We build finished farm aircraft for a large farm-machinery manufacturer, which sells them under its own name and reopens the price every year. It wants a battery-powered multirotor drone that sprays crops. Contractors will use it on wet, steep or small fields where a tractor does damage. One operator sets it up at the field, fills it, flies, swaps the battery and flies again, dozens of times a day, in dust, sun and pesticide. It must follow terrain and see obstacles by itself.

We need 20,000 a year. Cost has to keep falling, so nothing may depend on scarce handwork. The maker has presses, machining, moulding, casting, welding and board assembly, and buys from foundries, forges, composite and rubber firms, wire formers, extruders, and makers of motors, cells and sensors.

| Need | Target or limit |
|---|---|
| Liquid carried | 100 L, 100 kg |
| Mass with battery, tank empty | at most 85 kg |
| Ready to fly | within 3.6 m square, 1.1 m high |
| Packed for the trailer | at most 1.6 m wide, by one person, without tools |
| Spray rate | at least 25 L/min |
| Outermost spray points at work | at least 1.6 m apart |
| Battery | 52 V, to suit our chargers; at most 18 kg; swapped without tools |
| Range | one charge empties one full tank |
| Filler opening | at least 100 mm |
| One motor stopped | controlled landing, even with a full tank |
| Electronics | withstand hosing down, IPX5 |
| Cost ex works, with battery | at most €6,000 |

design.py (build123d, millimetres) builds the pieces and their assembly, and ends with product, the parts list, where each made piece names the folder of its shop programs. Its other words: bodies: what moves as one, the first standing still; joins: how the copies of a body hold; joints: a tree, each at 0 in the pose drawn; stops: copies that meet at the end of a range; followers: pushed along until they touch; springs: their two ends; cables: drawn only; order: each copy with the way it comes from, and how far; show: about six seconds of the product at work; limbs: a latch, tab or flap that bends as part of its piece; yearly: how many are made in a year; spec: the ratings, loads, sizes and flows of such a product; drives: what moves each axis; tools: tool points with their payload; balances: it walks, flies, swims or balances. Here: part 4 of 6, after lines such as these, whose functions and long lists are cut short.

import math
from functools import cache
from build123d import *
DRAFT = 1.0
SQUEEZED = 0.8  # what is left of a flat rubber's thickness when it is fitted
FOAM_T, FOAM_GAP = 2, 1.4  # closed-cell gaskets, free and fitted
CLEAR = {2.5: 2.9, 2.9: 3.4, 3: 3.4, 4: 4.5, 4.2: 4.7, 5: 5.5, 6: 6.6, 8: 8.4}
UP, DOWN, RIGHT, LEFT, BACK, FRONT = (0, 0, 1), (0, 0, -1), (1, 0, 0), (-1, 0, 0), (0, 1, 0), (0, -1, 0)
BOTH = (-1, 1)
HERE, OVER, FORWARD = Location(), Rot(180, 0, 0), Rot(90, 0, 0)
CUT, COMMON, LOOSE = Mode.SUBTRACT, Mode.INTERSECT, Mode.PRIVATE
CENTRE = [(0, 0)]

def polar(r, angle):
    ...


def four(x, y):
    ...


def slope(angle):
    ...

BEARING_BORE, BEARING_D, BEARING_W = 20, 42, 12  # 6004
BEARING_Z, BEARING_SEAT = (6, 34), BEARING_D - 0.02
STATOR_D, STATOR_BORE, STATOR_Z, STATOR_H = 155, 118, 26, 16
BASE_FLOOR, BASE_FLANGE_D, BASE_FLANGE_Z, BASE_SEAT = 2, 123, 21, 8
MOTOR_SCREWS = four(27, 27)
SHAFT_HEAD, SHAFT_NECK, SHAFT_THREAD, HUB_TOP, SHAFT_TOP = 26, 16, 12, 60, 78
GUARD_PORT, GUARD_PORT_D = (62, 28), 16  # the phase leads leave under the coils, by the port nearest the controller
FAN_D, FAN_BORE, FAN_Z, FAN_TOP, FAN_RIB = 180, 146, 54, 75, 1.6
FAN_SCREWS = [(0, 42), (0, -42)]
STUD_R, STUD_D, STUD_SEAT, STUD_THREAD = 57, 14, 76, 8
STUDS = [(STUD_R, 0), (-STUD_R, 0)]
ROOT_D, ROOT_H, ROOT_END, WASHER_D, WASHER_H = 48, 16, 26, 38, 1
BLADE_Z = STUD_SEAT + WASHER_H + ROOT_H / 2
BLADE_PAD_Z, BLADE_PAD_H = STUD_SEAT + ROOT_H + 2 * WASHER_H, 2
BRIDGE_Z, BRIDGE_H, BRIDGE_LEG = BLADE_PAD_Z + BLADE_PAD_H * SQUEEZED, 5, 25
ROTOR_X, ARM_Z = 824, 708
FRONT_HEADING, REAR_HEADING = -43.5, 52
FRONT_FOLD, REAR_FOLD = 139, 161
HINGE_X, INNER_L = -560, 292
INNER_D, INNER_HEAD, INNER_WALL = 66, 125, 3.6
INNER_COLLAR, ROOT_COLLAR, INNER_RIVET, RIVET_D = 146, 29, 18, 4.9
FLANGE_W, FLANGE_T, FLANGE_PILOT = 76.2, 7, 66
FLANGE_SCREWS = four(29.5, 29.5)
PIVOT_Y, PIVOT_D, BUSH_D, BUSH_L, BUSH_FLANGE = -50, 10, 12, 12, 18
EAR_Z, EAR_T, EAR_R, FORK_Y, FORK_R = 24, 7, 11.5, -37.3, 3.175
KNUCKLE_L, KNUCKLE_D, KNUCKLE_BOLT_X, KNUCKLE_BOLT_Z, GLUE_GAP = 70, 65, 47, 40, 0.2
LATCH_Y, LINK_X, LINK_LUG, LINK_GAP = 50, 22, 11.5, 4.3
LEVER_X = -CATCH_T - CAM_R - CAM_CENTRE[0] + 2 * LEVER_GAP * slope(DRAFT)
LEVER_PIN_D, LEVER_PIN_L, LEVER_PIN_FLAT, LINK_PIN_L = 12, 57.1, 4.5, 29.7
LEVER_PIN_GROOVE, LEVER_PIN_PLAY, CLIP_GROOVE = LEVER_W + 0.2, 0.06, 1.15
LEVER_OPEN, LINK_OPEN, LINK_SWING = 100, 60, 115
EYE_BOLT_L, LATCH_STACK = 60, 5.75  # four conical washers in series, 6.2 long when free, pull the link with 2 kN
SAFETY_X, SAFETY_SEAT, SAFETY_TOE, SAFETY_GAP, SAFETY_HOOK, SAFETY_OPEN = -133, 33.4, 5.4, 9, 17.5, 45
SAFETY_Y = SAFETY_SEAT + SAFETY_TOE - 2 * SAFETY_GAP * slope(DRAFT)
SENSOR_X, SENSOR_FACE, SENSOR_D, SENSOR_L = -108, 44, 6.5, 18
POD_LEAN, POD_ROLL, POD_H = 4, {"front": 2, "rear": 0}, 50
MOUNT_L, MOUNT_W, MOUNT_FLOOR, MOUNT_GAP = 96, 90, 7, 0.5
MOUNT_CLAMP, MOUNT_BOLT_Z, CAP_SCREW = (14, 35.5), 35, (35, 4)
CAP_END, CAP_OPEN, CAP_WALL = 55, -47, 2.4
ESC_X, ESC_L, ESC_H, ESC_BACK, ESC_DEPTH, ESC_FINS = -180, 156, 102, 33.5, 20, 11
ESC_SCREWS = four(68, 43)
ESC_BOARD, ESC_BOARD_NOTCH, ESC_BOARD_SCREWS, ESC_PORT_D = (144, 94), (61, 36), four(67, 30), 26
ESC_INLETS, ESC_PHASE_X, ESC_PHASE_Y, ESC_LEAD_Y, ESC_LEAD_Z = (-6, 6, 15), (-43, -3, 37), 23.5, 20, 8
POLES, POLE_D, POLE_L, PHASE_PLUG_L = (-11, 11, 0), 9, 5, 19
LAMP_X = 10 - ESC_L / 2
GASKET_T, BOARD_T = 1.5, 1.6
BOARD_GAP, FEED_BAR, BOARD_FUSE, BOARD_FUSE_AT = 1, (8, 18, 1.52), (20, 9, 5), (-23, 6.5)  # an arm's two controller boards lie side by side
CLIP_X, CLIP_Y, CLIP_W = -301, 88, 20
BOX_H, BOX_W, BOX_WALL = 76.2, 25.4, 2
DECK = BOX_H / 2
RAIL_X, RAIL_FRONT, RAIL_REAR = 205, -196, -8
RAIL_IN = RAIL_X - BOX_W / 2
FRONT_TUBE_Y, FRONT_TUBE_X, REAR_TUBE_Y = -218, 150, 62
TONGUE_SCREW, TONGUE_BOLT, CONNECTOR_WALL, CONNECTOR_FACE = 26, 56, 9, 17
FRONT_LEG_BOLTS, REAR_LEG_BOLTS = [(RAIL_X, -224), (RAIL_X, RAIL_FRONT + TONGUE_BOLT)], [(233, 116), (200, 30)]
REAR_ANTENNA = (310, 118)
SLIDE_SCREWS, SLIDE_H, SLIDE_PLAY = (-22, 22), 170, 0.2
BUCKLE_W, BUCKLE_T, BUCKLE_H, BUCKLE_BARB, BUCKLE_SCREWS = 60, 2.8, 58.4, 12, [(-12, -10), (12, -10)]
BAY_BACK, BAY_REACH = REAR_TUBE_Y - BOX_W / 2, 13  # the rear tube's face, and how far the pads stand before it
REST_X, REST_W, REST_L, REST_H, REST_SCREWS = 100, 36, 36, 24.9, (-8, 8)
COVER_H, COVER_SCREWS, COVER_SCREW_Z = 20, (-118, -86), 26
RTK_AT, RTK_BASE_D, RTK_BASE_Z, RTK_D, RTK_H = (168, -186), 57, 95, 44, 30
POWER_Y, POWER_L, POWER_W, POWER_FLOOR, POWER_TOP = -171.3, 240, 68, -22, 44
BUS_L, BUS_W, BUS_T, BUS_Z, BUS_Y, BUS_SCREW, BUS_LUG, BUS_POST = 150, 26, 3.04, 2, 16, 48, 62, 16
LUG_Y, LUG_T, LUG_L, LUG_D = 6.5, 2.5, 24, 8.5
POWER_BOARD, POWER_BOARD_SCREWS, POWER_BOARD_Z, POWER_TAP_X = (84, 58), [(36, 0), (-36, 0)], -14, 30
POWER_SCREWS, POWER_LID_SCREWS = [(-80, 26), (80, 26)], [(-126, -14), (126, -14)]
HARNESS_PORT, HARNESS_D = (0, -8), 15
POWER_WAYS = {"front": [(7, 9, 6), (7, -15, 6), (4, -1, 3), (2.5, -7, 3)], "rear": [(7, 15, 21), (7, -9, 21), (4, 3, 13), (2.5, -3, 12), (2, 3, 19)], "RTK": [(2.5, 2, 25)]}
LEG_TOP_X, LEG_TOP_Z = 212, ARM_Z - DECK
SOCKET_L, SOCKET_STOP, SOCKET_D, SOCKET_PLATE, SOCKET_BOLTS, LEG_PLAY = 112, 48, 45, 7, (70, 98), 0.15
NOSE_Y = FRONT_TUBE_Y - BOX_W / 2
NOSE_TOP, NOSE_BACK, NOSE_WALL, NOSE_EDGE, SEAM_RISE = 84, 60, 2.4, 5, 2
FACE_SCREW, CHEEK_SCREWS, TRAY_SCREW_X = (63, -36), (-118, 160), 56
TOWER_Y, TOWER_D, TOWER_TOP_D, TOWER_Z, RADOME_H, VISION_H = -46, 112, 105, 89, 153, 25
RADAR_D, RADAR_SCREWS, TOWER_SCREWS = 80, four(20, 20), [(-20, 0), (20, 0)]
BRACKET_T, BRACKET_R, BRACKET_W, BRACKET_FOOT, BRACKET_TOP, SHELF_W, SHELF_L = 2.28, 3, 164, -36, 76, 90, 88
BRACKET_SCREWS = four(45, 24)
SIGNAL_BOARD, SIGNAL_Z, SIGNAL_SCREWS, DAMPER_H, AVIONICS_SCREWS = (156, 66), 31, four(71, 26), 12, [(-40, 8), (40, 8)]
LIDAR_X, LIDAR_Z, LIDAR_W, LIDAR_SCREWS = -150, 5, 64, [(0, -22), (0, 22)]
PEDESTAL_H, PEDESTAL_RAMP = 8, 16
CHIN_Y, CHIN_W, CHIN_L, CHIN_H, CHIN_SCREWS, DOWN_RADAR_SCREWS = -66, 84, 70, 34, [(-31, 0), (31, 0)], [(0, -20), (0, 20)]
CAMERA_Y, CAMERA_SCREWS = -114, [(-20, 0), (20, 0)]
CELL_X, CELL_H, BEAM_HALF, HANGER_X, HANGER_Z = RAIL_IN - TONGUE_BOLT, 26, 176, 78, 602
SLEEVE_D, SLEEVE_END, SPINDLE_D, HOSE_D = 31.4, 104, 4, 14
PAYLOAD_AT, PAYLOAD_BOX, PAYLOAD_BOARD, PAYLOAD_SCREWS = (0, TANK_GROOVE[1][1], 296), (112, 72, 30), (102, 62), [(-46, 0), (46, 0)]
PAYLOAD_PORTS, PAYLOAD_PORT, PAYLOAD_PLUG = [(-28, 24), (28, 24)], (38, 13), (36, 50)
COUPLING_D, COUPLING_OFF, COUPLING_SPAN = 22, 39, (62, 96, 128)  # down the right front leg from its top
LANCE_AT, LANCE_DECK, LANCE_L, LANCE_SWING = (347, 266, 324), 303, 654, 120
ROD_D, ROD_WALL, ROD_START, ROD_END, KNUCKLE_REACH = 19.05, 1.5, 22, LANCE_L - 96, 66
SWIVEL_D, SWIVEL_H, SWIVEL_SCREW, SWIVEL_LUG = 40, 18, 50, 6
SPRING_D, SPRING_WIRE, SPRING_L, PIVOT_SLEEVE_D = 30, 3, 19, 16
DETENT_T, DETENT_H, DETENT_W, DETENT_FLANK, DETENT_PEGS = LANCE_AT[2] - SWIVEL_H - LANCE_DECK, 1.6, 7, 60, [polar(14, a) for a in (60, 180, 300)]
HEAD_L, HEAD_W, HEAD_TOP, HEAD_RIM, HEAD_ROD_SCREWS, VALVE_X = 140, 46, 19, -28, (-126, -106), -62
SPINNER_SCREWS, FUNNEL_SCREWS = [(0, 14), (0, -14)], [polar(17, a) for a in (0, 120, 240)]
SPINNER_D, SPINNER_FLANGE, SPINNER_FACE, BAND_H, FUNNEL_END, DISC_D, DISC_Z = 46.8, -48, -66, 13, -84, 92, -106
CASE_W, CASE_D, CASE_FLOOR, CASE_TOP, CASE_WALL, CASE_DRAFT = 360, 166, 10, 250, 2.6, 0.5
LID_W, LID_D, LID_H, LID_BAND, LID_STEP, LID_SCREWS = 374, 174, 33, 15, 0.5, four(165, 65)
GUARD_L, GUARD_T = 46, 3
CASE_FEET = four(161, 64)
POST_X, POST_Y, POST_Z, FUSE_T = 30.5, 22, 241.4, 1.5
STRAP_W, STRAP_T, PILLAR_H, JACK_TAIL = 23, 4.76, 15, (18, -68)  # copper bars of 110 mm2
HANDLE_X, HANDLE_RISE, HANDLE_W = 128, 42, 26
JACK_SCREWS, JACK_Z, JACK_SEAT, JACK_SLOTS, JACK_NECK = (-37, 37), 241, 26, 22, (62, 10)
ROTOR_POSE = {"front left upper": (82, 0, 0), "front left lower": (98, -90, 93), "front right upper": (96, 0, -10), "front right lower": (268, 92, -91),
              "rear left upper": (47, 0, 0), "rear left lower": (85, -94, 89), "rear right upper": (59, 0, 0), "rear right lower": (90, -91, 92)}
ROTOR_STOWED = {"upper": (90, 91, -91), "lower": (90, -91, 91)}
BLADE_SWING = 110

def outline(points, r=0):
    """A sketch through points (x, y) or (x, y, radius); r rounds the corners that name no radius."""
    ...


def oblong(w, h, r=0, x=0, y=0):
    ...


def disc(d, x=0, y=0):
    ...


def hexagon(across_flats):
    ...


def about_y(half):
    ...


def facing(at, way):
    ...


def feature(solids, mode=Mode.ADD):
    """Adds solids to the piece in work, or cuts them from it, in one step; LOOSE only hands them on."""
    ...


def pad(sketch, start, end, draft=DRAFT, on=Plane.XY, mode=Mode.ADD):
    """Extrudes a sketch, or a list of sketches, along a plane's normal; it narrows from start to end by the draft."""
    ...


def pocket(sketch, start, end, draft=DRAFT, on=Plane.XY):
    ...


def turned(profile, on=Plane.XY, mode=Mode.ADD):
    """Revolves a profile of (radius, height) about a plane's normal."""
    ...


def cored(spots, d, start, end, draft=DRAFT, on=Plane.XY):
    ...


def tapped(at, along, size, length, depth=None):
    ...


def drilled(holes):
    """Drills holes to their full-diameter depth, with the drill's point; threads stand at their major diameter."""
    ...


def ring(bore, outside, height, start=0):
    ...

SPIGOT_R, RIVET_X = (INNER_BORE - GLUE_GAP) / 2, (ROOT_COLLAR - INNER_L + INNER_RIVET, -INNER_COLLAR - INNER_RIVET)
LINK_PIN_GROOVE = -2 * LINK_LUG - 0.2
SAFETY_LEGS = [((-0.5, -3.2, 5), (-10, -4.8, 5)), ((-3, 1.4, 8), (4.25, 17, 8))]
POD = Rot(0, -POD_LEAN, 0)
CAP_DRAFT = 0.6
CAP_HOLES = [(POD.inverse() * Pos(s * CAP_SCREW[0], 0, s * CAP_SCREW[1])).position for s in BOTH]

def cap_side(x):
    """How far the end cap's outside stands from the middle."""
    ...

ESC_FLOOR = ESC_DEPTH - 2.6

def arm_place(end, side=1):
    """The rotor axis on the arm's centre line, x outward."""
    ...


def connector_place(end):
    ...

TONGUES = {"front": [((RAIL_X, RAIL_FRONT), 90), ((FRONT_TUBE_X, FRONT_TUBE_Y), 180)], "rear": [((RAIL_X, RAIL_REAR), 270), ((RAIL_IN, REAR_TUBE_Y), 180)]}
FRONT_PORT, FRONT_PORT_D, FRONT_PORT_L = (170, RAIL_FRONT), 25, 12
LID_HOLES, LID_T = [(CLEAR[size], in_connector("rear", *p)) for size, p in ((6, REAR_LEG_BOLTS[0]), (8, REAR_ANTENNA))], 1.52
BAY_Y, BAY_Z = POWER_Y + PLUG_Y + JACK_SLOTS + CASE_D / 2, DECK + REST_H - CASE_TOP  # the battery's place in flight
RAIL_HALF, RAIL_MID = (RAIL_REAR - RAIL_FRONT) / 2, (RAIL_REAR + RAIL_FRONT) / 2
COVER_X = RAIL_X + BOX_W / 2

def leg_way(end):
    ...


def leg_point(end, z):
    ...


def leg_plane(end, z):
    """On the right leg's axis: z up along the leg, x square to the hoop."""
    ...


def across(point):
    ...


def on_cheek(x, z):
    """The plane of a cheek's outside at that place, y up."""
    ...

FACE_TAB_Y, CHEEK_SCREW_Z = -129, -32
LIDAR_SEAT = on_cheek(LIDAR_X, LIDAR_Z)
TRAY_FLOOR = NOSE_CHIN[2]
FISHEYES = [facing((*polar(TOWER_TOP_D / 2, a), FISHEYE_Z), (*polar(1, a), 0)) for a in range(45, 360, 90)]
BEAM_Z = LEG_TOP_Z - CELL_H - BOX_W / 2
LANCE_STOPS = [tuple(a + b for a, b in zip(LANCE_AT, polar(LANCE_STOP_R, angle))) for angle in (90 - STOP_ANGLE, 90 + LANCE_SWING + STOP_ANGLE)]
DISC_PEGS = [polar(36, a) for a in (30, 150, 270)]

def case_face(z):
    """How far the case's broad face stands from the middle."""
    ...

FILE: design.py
def corner_guard(w, d, radius, high, floor, draft, screw, fall=0):
    """A cap over the corner of a box that is w by d at the cap's floor and grows by the draft; the corner lies at the origin."""
    flare = high * slope(draft)
    with BuildPart() as part:
        out = GUARD_T + flare
        pad(outline([(out, out, radius + GUARD_T), (-GUARD_L, out, 3), (-GUARD_L, -26, 6), (-26, -GUARD_L, 6), (out, -GUARD_L, 3)]), high, -floor, draft)
        chamfer(part.edges().group_by(Axis.Z)[0], 1.2)
        if fall:
            split(bisect_by=facing((-8, -8, high), (-slope(fall), -slope(fall), 1)), keep=Keep.BOTTOM)
        pocket(oblong(200, 200, radius + flare, flare - 100, flare - 100), high, 0, draft)
        spot = [(screw[0] - w / 2, screw[1] - d / 2)]
        cored(spot, CLEAR[4] + 1.6, 0, -floor)
        if floor > 5:
            cored(spot, 10, -floor, -3)
    return part.part


LID_TOP = [v - 2 * (LID_STEP + LID_H * slope(DRAFT)) for v in (LID_W, LID_D)]
CASE_BOTTOM = (CASE_W - CASE_D + 2 * case_face(CASE_FLOOR), 2 * case_face(CASE_FLOOR))


def make_top_guard():
    return corner_guard(*LID_TOP, 8.8, LID_H + 2, GUARD_T, 2, LID_SCREWS[0])


def make_bottom_guard():
    return corner_guard(*CASE_BOTTOM, 5.9, 26, CASE_FLOOR, CASE_DRAFT, CASE_FEET[0], 22)

HANDLE_UNDER = [(HANDLE_X + 8, 0), (HANDLE_X - 7, 0, 6), (100, 16.5, 40), (48, HANDLE_RISE - 4, 150)]


def handle_slice(profile):
    return pad(outline(about_y(profile)), -HANDLE_W, HANDLE_W, 0, Plane.XZ, LOOSE) & pad(oblong(2 * HANDLE_X + 14, HANDLE_W, 2), 0, HANDLE_RISE + 1, 0.6, mode=LOOSE)


def make_battery_handle():
    with BuildPart() as part:
        feature(handle_slice([(48.8, HANDLE_RISE, 154), (102, 20, 44), (HANDLE_X - 5.6, 4, 2), (HANDLE_X + 8, 4), *HANDLE_UNDER]))
        cored([(s * HANDLE_X, 0) for s in BOTH], CLEAR[4.2], 4, 0)
    return part.part


JACK_TAPS = [(s * JACK_TAIL[0], POST_Z - JACK_Z, -CASE_D / 2 - JACK_TAIL[1]) for s in BOTH]


def make_battery_socket():
    """Opens downward, with a guide lug on each side; z points out of the case. Its flange seals on the wall, and two copper tails reach inside."""
    tails = POST_Z - JACK_Z
    with BuildPart() as part:
        pad(oblong(84, 21, 2, 0, -2), 0, 5, 0)
        pad(oblong(*JACK_NECK, 2, 0, tails - 4), 0, -CASE_WALL, 0)
        pad([oblong(STRAP_W, 8, 0, s * JACK_TAIL[0], tails - 4) for s in BOTH], -CASE_WALL, -CASE_D / 2 - JACK_TAIL[1] - 10, 0)
        drilled([tapped(p, FRONT, 8, 9) for p in JACK_TAPS])
        pad(oblong(84, 28, 3, 0, 8), 5, 32, 0)
        pad([oblong(34, 20, 4, s * 54, 24) for s in BOTH], 5, 24, 0)
        pocket([oblong(2, 16, 0, 5.5 * k - 30.25, JACK_SLOTS) for k in range(12)], 6, -11, 0, Plane.XZ)
        pocket([disc(CLEAR[4], x) for x in JACK_SCREWS], 0, 32, 0)
        pocket([disc(7.6, x) for x in JACK_SCREWS], JACK_SEAT, 32, 0)
    return part.part


# ---------------------------------------------------------------- standard parts

CAP_HEADS = {2.5: (4.5, 2), 3: (5.5, 2.5), 4: (7, 3), 5: (8.5, 4), 6: (10, 5), 8: (13, 6)}  # ISO 4762: head, key
PAN_HEADS = {2.9: (5.5, 2.4), 4.2: (8, 3.5)}
LOCK_NUTS = {4: (7, 3.2, 5), 5: (8, 4.7, 6.2), 6: (10, 5.2, 7), 8: (13, 6.8, 9.2), 12: (18, 10.8, 14.4)}  # flats, hexagon, height


def make_screw(d, length):
    head, key = CAP_HEADS[d]
    with BuildPart() as part:
        turned([(0, -length), (0.38 * d, -length), (d / 2, 0.12 * d - length), (d / 2, 0), (head / 2, 0), (head / 2, 0.9 * d), (0.45 * head, d), (0, d)])
        pocket(hexagon(key), d, 0.45 * d, 0)
    return part.part


def make_tapping_screw(d, length):
    head, high = PAN_HEADS[d]
    with BuildPart() as part:
        turned([(0, -length), (0.1 * d, -length), (d / 2, 0.8 * d - length), (d / 2, 0), (head / 2, 0), (head / 2, 0.58 * high), (0.33 * head, high), (0, high)])
        pocket([oblong(0.5 * head, 0.12 * head), oblong(0.12 * head, 0.5 * head)], high, 0.46 * high, 0)
    return part.part


def make_lock_nut(d):
    flats, body, high = LOCK_NUTS[d]
    with BuildPart() as part:
        pad(hexagon(flats), 0, body, 0)
        turned([(0, body), (0.47 * flats, body), (0.4 * flats, high), (0, high)])
        pocket(disc(d), 0, high, 0)
    return part.part


def make_e_clip(groove, outside, thick):
    with BuildPart() as part:
        pad(disc(outside), 0, thick, 0)
        pocket([disc(groove), oblong(outside, 0.84 * groove, 0, outside / 2)], 0, thick, 0)
    return part.part


def make_bearing_inner_ring():
    return ring(BEARING_BORE, 27, BEARING_W)


def make_bearing_outer_ring():
    return ring(27.6, BEARING_D, BEARING_W)


def make_blade_washer():
    return ring(STUD_D + 0.2, WASHER_D, WASHER_H)


def make_blade_pad():
    return ring(STUD_D + 0.2, WASHER_D, BLADE_PAD_H)


def make_bearing_spacer():
    return ring(BEARING_BORE + 0.1, 26, BEARING_Z[1] - BEARING_Z[0] - BEARING_W)


def make_spring_washer():
    return ring(6.4, SPRING_D, 1.6)


def make_guard_sleeve():
    """Lets a screw pull tight through rubber."""
    with BuildPart() as part:
        turned([(2.15, 0), (2.95, 0), (2.95, GUARD_T * SQUEEZED), (4.7, GUARD_T * SQUEEZED), (4.7, GUARD_T), (2.15, GUARD_T)])
    return part.part


def make_bus_lug():
    with BuildPart() as part:
        pad(oblong(19, 12, 4, 3), 0, LUG_T, 0)
        pad(disc(LUG_D, 0, LUG_D / 2 + 0.2), 10, LUG_L, 0, Plane.YZ)
        pocket(disc(CLEAR[5]), 0, LUG_T, 0)
    return part.part


def cable_bush(d, length):
    with BuildPart() as part:
        turned([(d / 2 - 0.6, 1.2), (d / 2 + 1.5, 1.2, 0.8), (d / 2 + 1.5, 0), (d / 2, 0), (d / 2, -length), (d / 2 - 0.6, -length)])
    return part.part


def make_blind_rivet():
    """Without the bulb that setting forms"""
    with BuildPart() as part:
        turned([(0, 1.4), (3, 1.2), (4.75, 0.4), (4.75, 0), (RIVET_D / 2, 0), (RIVET_D / 2, -10.5), (0, -10.5)])
    return part.part


def make_window_bush():
    return cable_bush(GUARD_PORT_D, 3.5)


def make_port_bush():
    return cable_bush(ESC_PORT_D, 10)


def make_frame_bush():
    return cable_bush(FRONT_PORT_D, CONNECTOR_WALL + 2)


def make_harness_bush():
    return cable_bush(HARNESS_D, 29)


def make_thumb_nut():
    with BuildPart() as part:
        turned([(2.5, 0), (5, 0), (5, 6.5), (10, 6.5), (10, 11.5), (2.5, 11.5)])
    return part.part


# ---------------------------------------------------------------- where the copies go, and in what order

PLACES, BODIES = {}, {"frame": []}
JOINS, JOINTS, STOPS, DRIVES, CABLES, SPRINGS, FOLLOWERS = [], [], [], [], [], [], []
STOWED, SPREAD, SPINNING = {}, {}, {}
HAND = {-1: "left", 1: "right"}


class Unit:
    """A frame of reference on a body, with the assembly steps done in it."""

    def __init__(self, at=HERE, body="frame", steps=None):
        self.at, self.body, self.steps = at, body, [] if steps is None else steps

    def on(self, where, body=None):
        """The same steps, seen from another place."""
        return Unit(self.at * where, body or self.body, self.steps)

    def aside(self, where=HERE, body=None):
        """A sub-assembly that is built first."""
        return Unit(self.at * where, body or self.body)

    def point(self, *p):
        return [round(v, 3) for v in (self.at * Pos(*p)).position]

    def way(self, way):
        return [round(v, 6) for v in ((self.at * Pos(way)).position - self.at.position).normalized()]

    def via(self, p, way):
        return [self.body, self.point(p), self.way(way)]

    def copy(self, piece, where=HERE, body=None):
        PLACES.setdefault(piece, []).append(self.at * where)
        name = f"{piece}-{len(PLACES[piece])}"
        BODIES.setdefault(body or self.body, []).append(name)
        return name

    def step(self, names, way, travel):
        self.steps.append({"put": names, "from": self.way(way), "travel": travel} if self.steps else {"put": names})

    def brought(self, way, travel):
        """The last step begins with a move from this side."""
        last = self.steps.pop()
        self.steps.append({"put": last["put"], "path": [[v * last["travel"] for v in last["from"]], [v * travel for v in self.way(way)]]})

    def put(self, piece, where=HERE, way=UP, travel=100, body=None):
        names = [self.copy(piece, w, body) for w in (where if isinstance(where, list) else [where])]
        self.step(names, way, travel)
        return names if isinstance(where, list) else names[0]

    def fasten(self, piece, spots, z=None, way=UP, travel=None):
        """Screws or nuts that bear at the spots and come from way."""
        length = float(piece.rpartition("x")[2]) if "x" in piece else 12
        return self.put(piece, [facing(p if z is None else (*p, z), way).location for p in spots], way, travel or length + 3)

    def bolt(self, size, length, centre, way, grip):
        self.fasten(f"Screw M{size}x{length}", [Vector(centre) + Vector(way) * (grip / 2)], way=way)
        self.fasten(f"Lock nut M{size}", [Vector(centre) - Vector(way) * (grip / 2)], way=-Vector(way))

    def clip(self, piece, nipple, at, way):
        JOINS.append([self.put(piece, facing(at, way).location, way, 11), nipple, "clamp"])

    def take(self, unit, name, way=UP, travel=100):
        self.steps += [{"group": name, "steps": unit.steps}, {"put": ["@" + name], "from": self.way(way), "travel": travel}]

    def hinge(self, name, at=(0, 0, 0), axis=UP, **words):
        JOINTS.append({"name": name, "type": "hinge", "on": self.body, "moves": name, "at": self.point(at), "axis": self.way(axis), **words})


def flipped(place, side):
    """A right-hand place taken to a side, for a piece that is symmetric about its own xy plane."""
    p = Plane(place)
    return place if side > 0 else Plane(across(tuple(p.origin)), across(tuple(p.x_dir)), across(tuple(-p.z_dir))).location


def handed(place, side):
    """The same for the left-hand piece, which is mirrored about its own yz plane."""
    return place if side > 0 else flipped(place, side) * Rot(0, 180, 0)


def cable(d, finish, *through):
    CABLES.append({"d": d, "finish": finish, "through": list(through)})


def payload_lead(side, x, way=BACK):
    """Where a lead of the spray system ends in the left or right payload plug."""
    return Unit().via((side * x, PAYLOAD_AT[1] - 1 - PAYLOAD_PLUG[1], PAYLOAD_AT[2] + PAYLOAD_PORTS[0][1]), way)


def fit_motor(pod, name, level, port):
    motor = pod.on(Rot(0, 0 if level == "upper" else 180, 0) * Pos(0, 0, POD_H))
    rotor, (angle, *folds), (stow, *stowed) = f"{name} {level} rotor", ROTOR_POSE[f"{name} {level}"], ROTOR_STOWED[level]
    fixed = motor.aside()
    base = fixed.put("Motor base")
    rings = []
    for z, way in zip(BEARING_Z, (DOWN, UP)):
        rings.append([fixed.copy("Bearing outer ring", Pos(0, 0, z)), fixed.copy("Bearing inner ring", Pos(0, 0, z), rotor)])
        fixed.step(rings[-1], way, 30)
        if way == DOWN:
            fixed.put("Bearing spacer", Pos(0, 0, z + BEARING_W), travel=40, body=rotor)
    stator = fixed.put("Stator", travel=40)
    shaft = fixed.put("Motor shaft", way=DOWN, body=rotor)
    guard = fixed.put("Motor guard", Rot(0, 0, 180 * (port[1] < 0)), DOWN, 30)
    JOINS.append([fixed.put("Window bush", Pos(port[0] if level == "upper" else -port[0], port[1]) * OVER, DOWN, 20), guard, "press"])
    motor.take(fixed, f"{name} {level} stator", travel=40)
    motor.fasten("Screw M6x20", MOTOR_SCREWS, BASE_SEAT)
    turning = motor.aside(Rot(0, 0, angle), rotor)
    bell, magnets = turning.put("Motor bell"), turning.put("Magnet ring", way=DOWN, travel=30)
    studs = turning.put("Blade stud", [Pos(p) for p in STUDS], DOWN)
    turning.put("Motor fan")
    turning.fasten("Screw M3x8", FAN_SCREWS, FAN_TOP)
    motor.take(turning, f"{name} {level} bell")
    hub = motor.on(Rot(0, 0, angle), rotor)
    hub.fasten("Lock nut M12", CENTRE, HUB_TOP, travel=55)
    JOINS.extend([[stator, base, "glue"], [magnets, bell, "glue"], *([stud, bell, "press"] for stud in studs), *(j for outer, inner in rings for j in ([outer, base, "press"], [inner, shaft, "press"]))])
    anticlockwise = (name in ("front left", "rear right")) == (level == "upper")
    washers = hub.put("Blade washer", [Pos(*p, STUD_SEAT) for p in STUDS])
    motor.hinge(rotor)
    for k, fold in enumerate(folds):
        joint = f"{name} {level} blade {k + 1}"
        blade = hub.put("Blade CCW" if anticlockwise else "Blade CW", Pos(*STUDS[k], BLADE_Z) * Rot(0, 0, 180 * k + fold) * (HERE if level == "upper" else OVER), body=joint)
        hub.hinge(joint, (*STUDS[k], BLADE_Z), range=[-BLADE_SWING - fold, BLADE_SWING - fold], holds_by=[washers[k], blade], after={f"{name} {level} blade {2 - k}": -folds[1 - k]})
        STOWED.setdefault(name, {}).update({rotor: stow - angle, joint: stowed[k] - fold})
        SPREAD[joint] = -fold
    hub.put("Blade washer", [Pos(*p, BLADE_PAD_Z - WASHER_H) for p in STUDS])
    hub.put("Blade pad", [Pos(*p, BLADE_PAD_Z) for p in STUDS])
    hub.put("Bridge plate", Pos(0, 0, BRIDGE_Z))
    hub.fasten("Lock nut M8", STUDS, BRIDGE_Z + BRIDGE_H)
    DRIVES.append({"joint": rotor, "by": [stator, magnets], "rated": 15, "peak": 30, "speed": 3100 * 6, "brake": False})
    SPINNING[rotor] = 1440 if anticlockwise == (level == "upper") else -1440


def fit_controller(tube, name, carbon):
    case = tube.on(Pos(ESC_X, 0, 0) * Rot(-90, 0, 0))
    housing = case.aside(Pos(0, 0, -ESC_BACK - GASKET_T * SQUEEZED) * OVER)
    shell = housing.put("Controller housing")
    JOINS.append([housing.put("Thermal pad", Pos(0, 0, ESC_FLOOR - 1), DOWN), shell, "glue"])
    board = housing.on(Pos(0, 0, ESC_FLOOR - 1) * OVER)
    pair = board.aside()
    boards = [pair.put("Controller board")]
    bars = pair.put("Feed bar", [Pos(x, 0, BOARD_T) for x in ESC_INLETS[:2]])
    boards.append(pair.put("Controller board", Rot(0, 0, 180), DOWN))
    fuses = pair.put("Board fuse", [Pos(BOARD_FUSE_AT[0], s * BOARD_FUSE_AT[1], BOARD_T) for s in (1, -1)])
    JOINS.extend([bar, laminate, "solder"] for bar in bars for laminate in boards)
    JOINS.extend([fuse, laminate, "solder"] for fuse, laminate in zip(fuses, boards))
    board.take(pair, f"{name} controller boards")
    housing.fasten("Screw M3x8", ESC_BOARD_SCREWS, ESC_FLOOR - 1 - BOARD_T, DOWN)
    ports = [housing.on(Plane((ESC_L / 2, -half * ESC_LEAD_Y, ESC_LEAD_Z), FRONT, RIGHT).location) for half in BOTH]
    sockets = [port.put("Phase socket", travel=20) for port in ports]
    JOINS.extend([socket, shell, "glue"] for socket in sockets)
    for half, port in zip(BOTH, ports):
        for x, pole in zip(ESC_PHASE_X, POLES):
            beside = [board.via((u, half * ESC_PHASE_Y + 0.65 * pole, ESC_FLOOR - 1 - ESC_LEAD_Z), RIGHT) for u in (x + 28, 44) if pole]
            cable(PHASE_LEAD_D, "black rubber", board.via((x, half * ESC_PHASE_Y, BOARD_T + 2), (1, 0, 0.2)), *beside, port.via((pole, 0, -POLE_L), UP))
    JOINS.append([housing.put("Arm lamp", Pos(LAMP_X, 0, ESC_DEPTH)), shell, "glue"])
    cable(3, "black rubber", housing.via((LAMP_X, 0, ESC_FLOOR - 1), UP), housing.via((LAMP_X, 0, ESC_DEPTH), UP))
    saddle = case.put("Controller base", way=DOWN)
    JOINS.append([case.put("Port bush", Pos(0, 0, -ESC_BACK) * OVER, DOWN, 20), saddle, "press"])
    case.put("Controller gasket", Pos(0, 0, -ESC_BACK - GASKET_T), DOWN)
    case.take(housing, f"{name} controller", DOWN)
    clamp = case.put("Controller clamp")
    case.fasten("Screw M4x45", ESC_SCREWS, 4.5)
    JOINS.extend([piece, carbon, "clamp"] for piece in (saddle, clamp))
    return board, zip(ports, sockets)


PHASE_LEAD_D = 6.5
SLACK_X, SLACK_R, SLACK_PITCH, SLACK_TURNS = -230, 16, 80, 2  # loose turns in the inner arm give the leads 90 mm for folding
ARM_LEADS = [(7, "red rubber", 4), (7, "black rubber", -4), (4, "black rubber", 0)]


def rivet(unit, x, casting, tube):
    """The inner tube is bonded on a spigot, and two rivets clock and secure it."""
    JOINS.append([tube, casting, "glue"])
    JOINS.extend([unit.put("Blind rivet", facing((x, s * INNER_D / 2, 0), (0, s, 0)).location, (0, s, 0), 12), casting, "crimp"] for s in BOTH)


def fit_safety_catch(root, name, inner):
    pivot = root.on(Pos(SAFETY_X, SAFETY_Y, 0))
    SPRINGS.append({"copy": pivot.put("Catch spring", way=BACK, travel=40), "from": ["frame", pivot.point(SAFETY_LEGS[0][1])], "to": [name, pivot.point(SAFETY_LEGS[1][1])]})
    hook = pivot.put("Safety catch", way=BACK, travel=40, body=name)
    pivot.put("Link pin", Pos(0, 0, LINK_LUG), travel=60)
    pivot.put("E-clip 4", Pos(0, 0, LINK_LUG + LINK_PIN_GROOVE - 0.72) * Rot(0, 0, -90), BACK, 20)
    pivot.hinge(name, range=[0, SAFETY_OPEN])
    STOPS.extend({"joint": name, "at": at, "between": [hook, inner]} for at in (0, SAFETY_OPEN))


def fit_arm(craft, end, side):
    name, over = f"{end} {HAND[side]}", OVER if (end == "front") == (side > 0) else HERE
    fold, link, lever, catch = (f"{name} {part}" for part in ("arm", "link", "lever", "catch"))
    root = craft.on(arm_place(end, side) * over * Pos(HINGE_X, 0, 0))
    flange = root.put("Arm root", way=RIGHT, travel=30)
    root.fasten("Screw M6x16", [(FLANGE_T - INNER_L, *p) for p in FLANGE_SCREWS], way=RIGHT, travel=100)
    stub = root.aside()
    inner, sleeve = stub.put("Inner arm"), stub.put("Inner tube", way=LEFT)
    rivet(stub, RIVET_X[1], inner, sleeve)
    JOINS.append([stub.put("Latch sensor", Pos(SENSOR_X, SENSOR_FACE, 0) * FORWARD, BACK, 30), inner, "glue"])
    root.take(stub, f"{name} inner arm", RIGHT)
    rivet(root, RIVET_X[0], flange, sleeve)
    arm = craft.aside(arm_place(end, side), fold)
    joint, tube = arm.on(over * Pos(HINGE_X, 0, 0)), arm.on(over * (OVER if end == "rear" else HERE))
    carbon = tube.put("Arm tube" if end == "rear" else f"{HAND[side].capitalize()} arm tube")
    if end == "front":
        JOINS.append([tube.put("Arm clip", Pos(CLIP_X, 0, 0) * Plane.YZ.location, LEFT, 290), carbon, "glue"])
    knuckle = joint.put("Hinge knuckle", way=LEFT)
    joint.bolt(5, 90, (KNUCKLE_BOLT_X, 0, 0), UP, 2 * KNUCKLE_BOLT_Z)
    JOINS.append([knuckle, carbon, "glue"])
    for turn, way in ((HERE, UP), (OVER, DOWN)):
        JOINS.append([joint.put("Hinge bush", Pos(0, PIVOT_Y, 0) * turn * Pos(0, 0, EAR_Z - 1.1), way, 30), knuckle, "press"])
    mount = arm.on(Rot(-side * POD_ROLL[end], 0, 0))
    halves = [mount.on(turn) for turn in (HERE, Rot(0, 180, 0))]
    JOINS.extend([half.put("Motor mount"), carbon, "clamp"] for half in halves)
    mount.bolt(5, 80, (0, 0, 0), UP, 2 * MOUNT_BOLT_Z)
    for half in halves:
        half.fasten("Screw M5x16", [(MOUNT_CLAMP[0], s * MOUNT_CLAMP[1]) for s in BOTH], MOUNT_FLOOR, travel=70)
    board, sockets = fit_controller(tube, name, carbon)
    pod = mount.on(POD)
    cap = pod.aside()
    JOINS.append([cap.put("End cap"), cap.put("End bumper", Plane.YZ.offset(CAP_END - CAP_WALL).location, LEFT, 120), "press"])
    pod.take(cap, f"{name} end cap", RIGHT, 120)
    for s in BOTH:
        near, far = CAP_HOLES
        seat = Plane(origin=(far.X, s * cap_side(far.X), far.Z), x_dir=(1, -s * slope(CAP_DRAFT), 0), z_dir=(slope(CAP_DRAFT), s, 0))
        pod.put("Side bumper", seat.location, (0, s, 0), 20)
        pod.fasten("Screw M3x10", [(far.X, s * (cap_side(far.X) + 2), far.Z), (near.X, s * cap_side(near.X), near.Z)], way=(0, s, 0))
    root.hinge(fold, (0, PIVOT_Y, 0), DOWN, range=[0, FRONT_FOLD if end == "front" else REAR_FOLD])
    folding = JOINTS[-1]
    port = (-GUARD_PORT[0], GUARD_PORT[1] * -tube.way(UP)[2])
    for level in ("upper", "lower"):
        fit_motor(pod, name, level, port)
    for outlet, socket in sockets:
        JOINS.append([outlet.put("Phase plug", travel=10), socket, "press"])
        outlet.brought(FRONT, 60)
        s = math.copysign(1, outlet.point(0, 0, 0)[2] - ARM_Z)
        for pole in POLES:
            a, b = polar(3.8, 60 + 120 * s * outlet.way(RIGHT)[2] * pole / POLES[1])
            x, y = port[0] + a, port[1] + b * math.copysign(1, port[1])
            cable(PHASE_LEAD_D, "black rubber", outlet.via((pole, 0, PHASE_PLUG_L), UP), *(pod.via((x, y, s * (POD_H + z)), (0, 0, s)) for z in (0, 4)),
                  pod.via((1.06 * x, 1.06 * y, s * (POD_H + STATOR_Z - 9)), (0, 0, s)))
    root.take(arm, f"{name} outer arm", RIGHT, 40)
    root.put("Hinge pin", Pos(0, PIVOT_Y, EAR_Z + EAR_T))
    root.fasten("Lock nut M8", [(0, PIVOT_Y)], -EAR_Z - EAR_T, DOWN)
    latch = root.aside(Pos(LEVER_X, LATCH_Y, 0), link)
    cam = latch.put("Latch lever", body=lever)
    latch.put("Lever pin")
    latch.put("E-clip 9", [turn * Pos(0, 0, LEVER_PIN_GROOVE + 0.02) for turn in (HERE, OVER)], LEFT, 20)
    latch.put("Eye bolt", Pos(LINK_X - LEVER_X, 0, 0), RIGHT)
    latch.put("Latch washers", facing((-LEVER_PIN_FLAT, 0, 0), LEFT).location, LEFT, 15)
    latch.fasten("Lock nut M5", [(-LEVER_PIN_FLAT - LATCH_STACK, 0, 0)], way=LEFT, travel=12)
    root.take(latch, f"{name} latch", BACK, 40)
    lug = root.on(Pos(LINK_X, LATCH_Y, LINK_LUG), fold)
    lug.put("Link pin", travel=60)
    lug.put("E-clip 4", Pos(0, 0, LINK_PIN_GROOVE - 0.72) * Rot(0, 0, -90), BACK, 20)
    lug.hinge(link, (0, 0, -LINK_LUG), DOWN, range=[0, LINK_SWING], after={catch: SAFETY_OPEN, lever: LEVER_OPEN}, holds_by=[cam, inner])
    fit_safety_catch(root, catch, inner)
    latch.hinge(lever, axis=DOWN, range=[0, LEVER_OPEN], after={catch: SAFETY_OPEN}, holds_by=[cam, inner])
    folding.update(after={catch: SAFETY_OPEN, lever: LEVER_OPEN, link: LINK_OPEN, **STOWED[name]}, holds_by=[cam, inner])
    STOPS.extend([{"joint": fold, "at": 0, "between": [knuckle, inner]}, {"joint": lever, "at": 0, "between": [cam, inner]}])

    up = root.way(UP)[2]
    for k, (d, finish, z) in enumerate(ARM_LEADS):
        y, lead, x = (-7 if k == 2 else -14), z * tube.way(UP)[2], (-5, 2, 9)[k]
        turns = [(n / 3, up * 120 * (n + k + 1)) for n in range(3 * SLACK_TURNS + 1)]
        slack = [root.via((SLACK_X + n * SLACK_PITCH, *polar(SLACK_R, a)), (SLACK_PITCH, *polar(2 * math.pi * SLACK_R * up, a + 90))) for n, a in turns]
        cable(d, finish, *frame_route(craft, end, side, k), root.via((-INNER_L + 30, y / 2 + 7 * (k == 2), z * up), RIGHT), *slack, root.via((-35, y, z * up), RIGHT),
              joint.via((KNUCKLE_BOLT_X, y, z * up), RIGHT), tube.via((ESC_X - 40, 7 * (k == 2), lead), RIGHT), tube.via((ESC_X + x, -ESC_BACK, lead), FRONT), board.via((ESC_INLETS[k], 0, BOARD_T + FEED_BAR[2] * (k < 2)), DOWN))
    cable(18, "black rubber", root.via((-35, -12.5, 0), RIGHT), joint.via((KNUCKLE_BOLT_X, -12.5, 0), RIGHT))  # the sleeve over the leads in the hinge
    cable(2.5, "black rubber", *frame_route(craft, end, side, 3), *(root.via((x, *polar(23, 25)), RIGHT) for x in (30 - INNER_L, -INNER_COLLAR)),
          root.via((SENSOR_X - SENSOR_D / 2, SENSOR_FACE - SENSOR_L + 1.5, 0), RIGHT))


def frame_route(craft, end, side, k):
    """An arm's plus, minus, signal, latch or antenna lead, from the power module to the arm's connector."""
    deck = craft.on(Pos(0, 0, ARM_Z))
    via = lambda x, y, z, way: deck.via((side * x, y, z), (side * way[0], *way[1:]))
    y, aft, (_, u, v) = POWER_Y + (BUS_Y, -BUS_Y, 0, 0, 0)[k], 1 if end == "rear" else -1, POWER_WAYS[end][k]
    start = [via(BUS_LUG + LUG_L, y + aft * LUG_Y, BUS_Z + BUS_T + LUG_D / 2, RIGHT)]
    if k > 1:
        start = [via(22, y + aft * (3 if k == 2 else 9), POWER_BOARD_Z + BOARD_T + 2, (1, 0, 0.5)), via(BUS_L / 2 + 3, y + u, aft * 2 - 6, (1, 0, 0.2))]
    grommet = [via(POWER_L / 2 + x, POWER_Y + u, v, RIGHT) for x in (-5, 3)]
    if end == "front":
        port, past_post = (FRONT_PORT[0], FRONT_PORT[1] - CONNECTOR_WALL / 2, (0.5, -0.87, 0)), (*(p - 10 for p in FRONT_LEG_BOLTS[0]), (0.7, -0.7, 0))
        return [*start, *grommet, *(via(a + (0, 0, 2, -3)[k], b, (5.5, -1.5, -7, -7)[k], way) for a, b, way in (port, past_post))]
    x, top = RAIL_X + (-9, 8, -0.5, -2, 1)[k], DECK + (13 if k < 3 else 9)
    return [*start, *grommet, via(172 + (0, 6, 3, 3, 3)[k], y - (13, -1, 6, 5, 8)[k], top - 5, (1, 0.1, 0.3)), via(x, -145, top, BACK), via(x, -5, top, BACK),
            via(x + 22, 44 - (x - RAIL_X) * 0.4, top - 15, (0.5, 0.65, -0.55)), via(x + 62, 108 - (x - RAIL_X) * 0.7, (4, -4, 0, -4, 0)[k], (*polar(1, REAR_HEADING), 0))]


def fit_frame(craft):
    deck = craft.on(Pos(0, 0, ARM_Z))
    deck.put("Front tube", Pos(0, FRONT_TUBE_Y, 0))
    back, corners = craft.aside(), {}
    back.put("Rear tube", Pos(0, REAR_TUBE_Y, ARM_Z))
    for side in BOTH:
        corners[side] = craft.put("Front connector", flipped(connector_place("front"), side), (side, 0, 0))
        back.put("Rear connector", flipped(connector_place("rear"), side), (side, 0, 0))
    craft.put("Side rail", [flipped(Pos(RAIL_X, RAIL_MID, ARM_Z) * Rot(0, 0, 90), side) for side in BOTH], BACK)
    craft.take(back, "rear frame", BACK)
    on_tongues = lambda reach: [(s * (x + polar(reach, way)[0]), y + polar(reach, way)[1]) for end in TONGUES for (x, y), way in TONGUES[end] for s in BOTH]
    deck.fasten("Screw M8x16", on_tongues(TONGUE_SCREW), DECK)
    deck.fasten("Screw M8x16", on_tongues(TONGUE_SCREW)[4:], -DECK, DOWN)
    deck.put("Weighing sensor", [Pos(0, REAR_TUBE_Y, -DECK) * Rot(0, 0, turn) * Pos(CELL_X, 0, 0) for turn in (0, 180)], DOWN)
    deck.fasten("Screw M6x90", on_tongues(TONGUE_BOLT)[2:], DECK)
    deck.fasten("Lock nut M6", on_tongues(TONGUE_BOLT)[2:6], -DECK, DOWN)
    craft.put("Tank beam", Pos(0, REAR_TUBE_Y, BEAM_Z), DOWN)
    craft.fasten("Screw M6x16", [(s * (CELL_X - 36), REAR_TUBE_Y) for s in BOTH], BEAM_Z + BOX_W / 2 - BOX_WALL, DOWN, 45)
    for side in BOTH:
        deck.put("Battery slide", Plane((side * RAIL_IN, BAY_Y, 0), (0, -side, 0), (-side, 0, 0)).location, (-side, 0, 0), 20)
        deck.fasten("Tapping screw 4.2x9.5", [(side * (RAIL_IN - 2.5), BAY_Y, z) for z in SLIDE_SCREWS], way=(-side, 0, 0), travel=30)
        deck.brought(UP, 120)
        JOINS.append([deck.put("Frame bush", facing((side * FRONT_PORT[0], FRONT_PORT[1], 0), BACK).location, BACK, 20), corners[side], "press"])
    buckle = deck.on(Pos(0, BAY_BACK, DECK))
    buckle.put("Battery buckle", way=FRONT, travel=20)
    buckle.fasten("Tapping screw 4.2x9.5", [(x, 8 * slope(0.6) - BUCKLE_T, z) for x, z in BUCKLE_SCREWS], way=FRONT)
    deck.put("Battery pad", [Pos(s * REST_X, REAR_TUBE_Y, DECK) for s in BOTH])
    deck.fasten("Tapping screw 4.2x9.5", [(s * REST_X + x, REAR_TUBE_Y) for s in BOTH for x in REST_SCREWS], DECK + 3, travel=40)
    power = deck.on(Pos(0, POWER_Y, 0))
    power.put("Power housing")
    power.fasten("Tapping screw 4.2x9.5", [(x, 2.5 - POWER_W / 2 + (POWER_TOP - z + 4) * slope(0.6), z) for x, z in POWER_SCREWS], way=BACK)
    power.put("Power board", Pos(0, 0, POWER_BOARD_Z))
    power.fasten("Tapping screw 2.9x6.5", POWER_BOARD_SCREWS, POWER_BOARD_Z + BOARD_T, travel=70)
    for side in BOTH:
        craft.put("Connector lid", flipped(connector_place("rear") * Pos(0, 0, DECK + LID_T / 2), side) * Pos(0, 0, -LID_T / 2))
    antennas = [(s * REAR_ANTENNA[0], REAR_ANTENNA[1]) for s in BOTH]
    deck.fasten("Screw M8x16", antennas, DECK + LID_T)
    deck.put("Rod antenna", [Pos(*p, -DECK) for p in antennas], DOWN, 20)


def close_power_module(craft):
    """Each arm comes with its leads: their plugs go on the board, then each lug on a stud of its own."""
    power, studs = craft.on(Pos(0, POWER_Y, ARM_Z)), [(x, y + s * LUG_Y) for x, y in four(BUS_LUG, BUS_Y) for s in BOTH]
    bus = power.aside(Pos(0, 0, BUS_Z))
    bus.put("Battery plug", Pos(0, 0, BUS_T))
    bus.put("Bus bar", [Pos(0, s * BUS_Y, 0) for s in BOTH], DOWN)
    bus.fasten("Screw M4x10", four(BUS_POST, BUS_Y), 0, DOWN)
    bus.fasten("Screw M5x16", studs, 0, DOWN)
    power.take(bus, "bus bars")
    power.fasten("Tapping screw 4.2x13", four(BUS_SCREW, BUS_Y), BUS_Z + BUS_T, travel=70)
    power.put("Bus lug", [Pos(x, y, BUS_Z + BUS_T) * Rot(0, 0, 180 * (x < 0)) for x, y in studs], travel=60)
    power.fasten("Lock nut M5", studs, BUS_Z + BUS_T + LUG_T, travel=60)
    for side in BOTH:
        wall = Plane((side * (POWER_L / 2 - 1.55), 0, 0), BACK, RIGHT)
        JOINS.append([power.put("Power grommet", wall.location, (side, 0, 0), 20), "Power housing-1", "press"])
    power.put("Power gasket", Pos(0, 0, POWER_TOP))
    power.put("Power cover", Pos(0, 0, POWER_TOP + FOAM_GAP))
    power.fasten("Tapping screw 2.9x9.5", POWER_LID_SCREWS, POWER_TOP + FOAM_GAP + 2.5)
    for s, finish in zip(BOTH, ("black rubber", "red rubber")):
        cable(2.5, finish, power.via((POWER_TAP_X, s * BUS_Y, BUS_Z), DOWN), power.via((POWER_TAP_X, s * BUS_Y, POWER_BOARD_Z + BOARD_T), DOWN))
    cable(2.5, "black rubber", power.via((0, 0, BUS_Z + BUS_T + 12), DOWN), power.via((4, 0, POWER_BOARD_Z + BOARD_T + 2), DOWN))


def fit_covers(craft):
    deck, power, (d, y, z) = craft.on(Pos(0, 0, ARM_Z)), craft.on(Pos(0, POWER_Y, ARM_Z)), POWER_WAYS["RTK"][0]
    for side in BOTH:
        cover, rtk = deck.aside(), (side * RTK_AT[0], RTK_AT[1])
        cover.put(f"Side cover {HAND[side]}")
        cover.put("RTK antenna", Pos(*rtk, RTK_BASE_Z), travel=20)
        cover.fasten("Lock nut M8", [rtk], RTK_BASE_Z - 2.4, DOWN, 70)
        deck.take(cover, f"{HAND[side]} cover")
        deck.fasten("Tapping screw 4.2x9.5", [(side * (COVER_X + 2.4 - (DECK - COVER_SCREW_Z - 4) * slope(0.6)), v, COVER_SCREW_Z) for v in COVER_SCREWS], way=(side, 0, 0))
        cable(d, "black rubber", deck.via((*rtk, RTK_BASE_Z - 13), DOWN), power.via((side * 146, -8, 40), (-side, 0, -1)), *(power.via((side * (POWER_L / 2 + x), y, z), (-side, 0, 0)) for x in (3, -5)),
              power.via((side * 64, 0, -4), (-side, 0, -0.3)), power.via((side * 26, 0, POWER_BOARD_Z + BOARD_T + 2), (-side, 0, -0.4)))


def fit_nose(craft):
    nose = craft.on(Pos(0, NOSE_Y, ARM_Z))
    web, tower = nose.on(FORWARD), nose.on(Pos(0, TOWER_Y, 0))
    JOINS.append([nose.put("Nose bracket", way=FRONT), web.put("Harness bush", Pos(*HARNESS_PORT, BRACKET_T)), "press"])
    web.fasten("Tapping screw 4.2x9.5", BRACKET_SCREWS, BRACKET_T)
    tower.put("Tower radar", Pos(0, 0, BRACKET_TOP))
    tower.fasten("Screw M4x10", RADAR_SCREWS, BRACKET_TOP - BRACKET_T, DOWN)
    seat = web.on(Pos(0, SIGNAL_Z, BRACKET_T + DAMPER_H))
    seat.put("Board damper", [Pos(*p, -DAMPER_H) for p in SIGNAL_SCREWS], travel=20)
    board = seat.aside()
    board.put("Signal board")
    board.put("Avionics module", Pos(0, 0, BOARD_T))
    board.fasten("Screw M3x6", AVIONICS_SCREWS, 0, DOWN)
    seat.take(board, "avionics")
    seat.fasten("Screw M3x6", SIGNAL_SCREWS, BOARD_T)
    tray = nose.aside()
    tray.put("Nose tray")
    chin, camera = tray.aside(Pos(0, CHIN_Y, TRAY_FLOOR)), tray.on(Pos(0, CAMERA_Y, TRAY_FLOOR))
    chin.put("Chin")
    chin.put("Down radar", Pos(0, 0, -CHIN_H), DOWN)
    chin.fasten("Screw M3x8", DOWN_RADAR_SCREWS, NOSE_WALL - CHIN_H, travel=50)
    tray.take(chin, "chin", DOWN)
    tray.fasten("Tapping screw 2.9x13", [(x, CHIN_Y + y) for x, y in CHIN_SCREWS], TRAY_FLOOR + NOSE_WALL, travel=60)
    JOINS.append([camera.put("Pilot camera", way=DOWN), camera.put("Camera lens", Pos(0, -16, -14) * FORWARD, FRONT, 10), "glue"])
    camera.fasten("Screw M3x8", CAMERA_SCREWS, NOSE_WALL, travel=60)
    nose.take(tray, "nose tray", DOWN, 50)
    nose.fasten("Tapping screw 4.2x9.5", [(s * TRAY_SCREW_X, BOX_W / 2) for s in BOTH], -DECK - 2.5, DOWN, 55)
    nose.put("Rod antenna", [Pos(s * (FRONT_TUBE_X - TONGUE_SCREW), BOX_W / 2, -DECK) for s in BOTH], DOWN, 60)

def close_nose(craft):
    nose = craft.on(Pos(0, NOSE_Y, ARM_Z))
    hood, tower = nose.aside(), nose.on(Pos(0, TOWER_Y, 0))
    hood.put("Nose hood")
    lidar = hood.on(LIDAR_SEAT.offset(PEDESTAL_H).location)
    lidar.put("Lidar pedestal", Pos(0, 0, -PEDESTAL_H), travel=20)
    JOINS.append([lidar.put("Lidar", travel=20), lidar.put("Lidar window", Pos(0, 0, 25), travel=20), "glue"])
    lidar.fasten("Screw M3x16", LIDAR_SCREWS, -NOSE_WALL - PEDESTAL_H, DOWN)
    nose.take(hood, "nose hood", travel=300)
    nose.fasten("Tapping screw 2.9x9.5", [(s * FACE_SCREW[0], FACE_TAB_Y - 3, FACE_SCREW[1]) for s in BOTH], way=FRONT, travel=25)
    for x in CHEEK_SCREWS:
        nose.on(on_cheek(x, CHEEK_SCREW_Z).location).fasten("Tapping screw 2.9x9.5", CENTRE, 0)
    tower.put("Radome", Pos(0, 0, TOWER_Z), travel=170)
    cap = tower.aside(Pos(0, 0, TOWER_Z + RADOME_H))
    shell = cap.put("Vision cap")
    JOINS.extend([cap.put("Fisheye camera", eye.location, eye.z_dir, 25), shell, "glue"] for eye in FISHEYES)
    tower.take(cap, "vision module")
    tower.fasten("Screw M3x10", TOWER_SCREWS, TOWER_Z + RADOME_H + 2.4, travel=40)

    face = -BRACKET_T - DAMPER_H - BOARD_T
    plug = lambda x, z=6: nose.via((x, face, z), FRONT)
    port = lambda s: [nose.via((s * 8, 46, POWER_BOARD_Z + BOARD_T + 3.5), FRONT), *(nose.via((s * 3.2, y, HARNESS_PORT[1]), FRONT) for y in (BOX_W + 3, -8))]
    cable(5, "black rubber", *port(1), nose.via((22, -34, 0), RIGHT), plug(40))
    cable(4, "black rubber", plug(54, SIGNAL_Z + 24), nose.via((26, TOWER_Y - 2, SIGNAL_Z + 25), LEFT), nose.via((0, TOWER_Y, BRACKET_TOP), UP))
    cable(1.5, "black rubber", plug(0, SIGNAL_Z - 16), nose.via((0, face - 10, SIGNAL_Z - 10), UP))
    cable(4, "black rubber", plug(-56), lidar.via((0, 0, -20 - PEDESTAL_H), UP), lidar.via((0, 0, 0), UP))
    cable(3, "black rubber", plug(-8), nose.via((0, CAMERA_Y, TRAY_FLOOR + 12), DOWN), nose.via((0, CAMERA_Y, TRAY_FLOOR), DOWN))
    cable(3, "black rubber", plug(8), nose.via((0, CHIN_Y, TRAY_FLOOR + 12), DOWN), nose.via((0, CHIN_Y, TRAY_FLOOR - CHIN_H), DOWN))
    for eye in FISHEYES:
        cable(1.5, "black rubber", cap.via(eye.z_dir * 2 - Vector(0, 0, NOSE_WALL), UP), cap.via(eye.offset(-18).origin, eye.z_dir))
    for s in BOTH:
        radio = lambda z: [nose.via((s * 64, face - 22, SIGNAL_Z + z - 20), UP), nose.via((s * 48, face - 10, SIGNAL_Z + z), (-s, 0, 0))]
        cable(2, "black rubber", nose.via((s * (FRONT_TUBE_X - TONGUE_SCREW), BOX_W / 2 - 6, -DECK - 5), FRONT), nose.via((s * 96, -30, -24), (-s, -0.4, 1)), *radio(16))
        corner = craft.on(flipped(connector_place("rear"), s))
        with_arm_leads = [[body, at, [-v for v in way]] for body, at, way in frame_route(craft, "rear", s, 4)[-2:1:-1]]
        cable(2, "black rubber", corner.via((-27, -29.6, -s * (DECK + 8)), LEFT), corner.via((-44, -20, -s * (DECK - 6)), (-0.6, 0.3, s)), *with_arm_leads,
              nose.via((s * 66, 34, -2), (-s, 0, -0.1)), nose.via((s * 14, 36, -3), (-s, 0, 0)), *(nose.via((s * 1.1, y, HARNESS_PORT[1] + 4.8), FRONT) for y in (BOX_W + 4, -8)),
              nose.via((s * 34, -38, -3), (s, 0, 0)), *radio(4))
    strap = lambda z: craft.via(leg_point("front", z) + Vector(-6, 30, 8), leg_way("front"))
    coupling = craft.on(COUPLING)
    cable(7, "black rubber", *port(-1), nose.via((30, -48, -14), RIGHT), nose.via((70, -20, TRAY_FLOOR + 4), DOWN), nose.via((70, -20, TRAY_FLOOR - 4), DOWN), craft.via((122, -236, 600), (1, 0.5, 0.2)),
          craft.via((160, -198, 630), (1, 0.2, 0)), coupling.via((0, 0, -COUPLING_SPAN[0]), DOWN))
    cable(7, "black rubber", coupling.via((0, 0, -COUPLING_SPAN[2]), DOWN), craft.via((228, -208, 508), (0.7, 0, -1)), strap(440), craft.via((215, -240, 366), (-1, 0, -0.4)),
          craft.via((130, -236, 310), (-1, 0, -0.4)), craft.via((64, -240, 312), LEFT), payload_lead(1, 37))


COUPLING = leg_plane("front", LEG_TOP_Z).location * Pos(-COUPLING_OFF, 0, 0)


def fit_lance(leg, side):
    name, pivot = f"{HAND[side]} lance", leg.on(Pos(side * LANCE_AT[0], *LANCE_AT[1:]) * Rot(0, 0, -90))
    stops = leg.put("Lance stop", [Pos(side * x, y, LANCE_DECK) for x, y in LANCE_STOPS], travel=20)
    leg.fasten("Screw M5x16", [(side * x, y) for x, y in LANCE_STOPS], LANCE_DECK + 10)
    pivot.fasten("Screw M6x60", CENTRE, LANCE_DECK - SOCKET_PLATE - LANCE_AT[2], DOWN)
    pivot.put("Pivot sleeve", Pos(0, 0, -SWIVEL_H - DETENT_T), travel=60)
    detent = pivot.put("Detent ring", Pos(0, 0, -SWIVEL_H), travel=60)
    lance = pivot.aside(body=name)
    swivel = lance.put("Lance swivel")
    lance.put("Lance rod", way=RIGHT)
    lance.bolt(4, 35, (SWIVEL_SCREW, 0, 0), UP, 28)
    head, spinner = lance.aside(Pos(LANCE_L, 0, 0)), f"{HAND[side]} atomizer"
    head.put("Lance head")
    valve = head.put("Spray valve", Pos(VALVE_X, 0, HEAD_TOP - 2.5), DOWN)
    head.clip("Hose clip", valve, (VALVE_X - 21, 0, -37.5), LEFT)
    head.clip("Small hose clip", valve, (VALVE_X, 0, -48), DOWN)
    motor = [head.copy("Atomizer motor"), head.copy("Atomizer rotor", body=spinner)]
    head.step(motor, DOWN, 60)
    head.fasten("Screw M3x8", [*SPINNER_SCREWS, (VALVE_X - 8, 0), (VALVE_X + 8, 0)], HEAD_TOP)
    head.put("Atomizer band", Pos(0, 0, SPINNER_FLANGE), DOWN)
    head.clip("Small hose clip", head.put("Funnel", way=DOWN), (-32, 0, SPINNER_FACE - 8), LEFT)
    head.fasten("Screw M2.5x6", FUNNEL_SCREWS, SPINNER_FACE - 2, DOWN, 40)
    discs = head.aside(Pos(0, 0, DISC_Z), spinner)
    discs.put("Lower disc")
    discs.put("Upper disc")
    discs.fasten("Tapping screw 2.9x9.5", DISC_PEGS, -2.5, DOWN)
    head.take(discs, f"{HAND[side]} discs", DOWN, 40)
    head.put("Thumb nut", Pos(0, 0, DISC_Z - 2.5) * OVER, DOWN, 15, spinner)
    lance.take(head, f"{HAND[side]} spray head", RIGHT, 60)
    lance.fasten("Tapping screw 4.2x9.5", [(LANCE_L + x, 0) for x in HEAD_ROD_SCREWS], ROD_D / 2 + 3, travel=25)
    pivot.take(lance, f"{HAND[side]} spray lance", travel=60)
    SPRINGS.append({"copy": pivot.put("Lance spring", Pos(0, 0, 2), travel=40), "from": ["frame", pivot.point(0, 0, 2 + SPRING_L)], "to": [name, pivot.point(0, 0, 2)]})
    washer = pivot.put("Spring washer", Pos(0, 0, 2 + SPRING_L), travel=20)
    pivot.fasten("Lock nut M6", CENTRE, 3.6 + SPRING_L)
    lift = 2 + SPRING_L - SWIVEL_H
    pivot.hinge(name, type="turn-slide", range={"slide": [0, lift], "turn": sorted((0, side * LANCE_SWING))}, holds_by=[detent, swivel])
    head.hinge(spinner, (0, 0, SPINNER_FACE))
    STOPS.extend({"joint": f"{name}.turn", "at": at, "between": [swivel, stop]} for at, stop in zip((0, side * LANCE_SWING), stops))
    STOPS.append({"joint": f"{name}.slide", "at": lift, "between": [swivel, washer]})
    FOLLOWERS.append({"joint": f"{name}.slide", "between": [swivel, detent], "toward": -1})
    DRIVES.append({"joint": spinner, "by": motor, "rated": 0.2, "peak": 0.4, "speed": 12000 * 6, "brake": False})
    SPREAD[f"{name}.turn"], SPINNING[spinner] = side * LANCE_SWING, -2880
    via = lambda x, y, z, way: leg.via((side * x, y, z), (side * way[0], *way[1:]))
    cable(HOSE_D, "black rubber", via(38, -207, PAYLOAD_AT[2] - 3, RIGHT), via(76, -212, 250, DOWN), via(120, -170, 214, (0.6, 1, 0)), via(262, 130, 222, (0.4, 1, 0.1)), via(334, 260, 236, (1, 0, 0.5)),
          lance.via((120, 0, -24), (1, 0, 0.2)), lance.via((LANCE_L - 230, 0, -17), RIGHT), head.via((-HEAD_L, 0, -37.5), RIGHT), head.via((VALVE_X - 30, 0, -37.5), RIGHT))
    cable(HOSE_D - 2, "black rubber", head.via((VALVE_X, 0, -54.5), DOWN), head.via((-40, 0, SPINNER_FACE - 8), RIGHT))
    cable(4, "black rubber", payload_lead(side, 44, FRONT), via(64, -228, 305, (1, 0, -0.8)), via(90, -214, 250, DOWN), via(132, -172, 216, (0.6, 1, 0)),
          via(271, 125, 226, (0.4, 1, 0.1)), via(336, 248, 240, (1, 0, 0.5)), lance.via((130, -side * 10, -14), (1, 0, 0.2)), lance.via((LANCE_L - 230, -side * 9, -12), RIGHT),
          head.via((-HEAD_L, -side * 9, -32), RIGHT), head.via((-100, -side * 14, -20), (1, -side * 0.1, 0.3)), head.via((VALVE_X, -side * 17, -14), RIGHT), head.via((-14, -side * 14, -14), (1, side * 0.3, 0)))
    cable(2, "black rubber", head.via((-19.4, 0, 0), LEFT), head.via((VALVE_X + 15, 0, 0), LEFT))
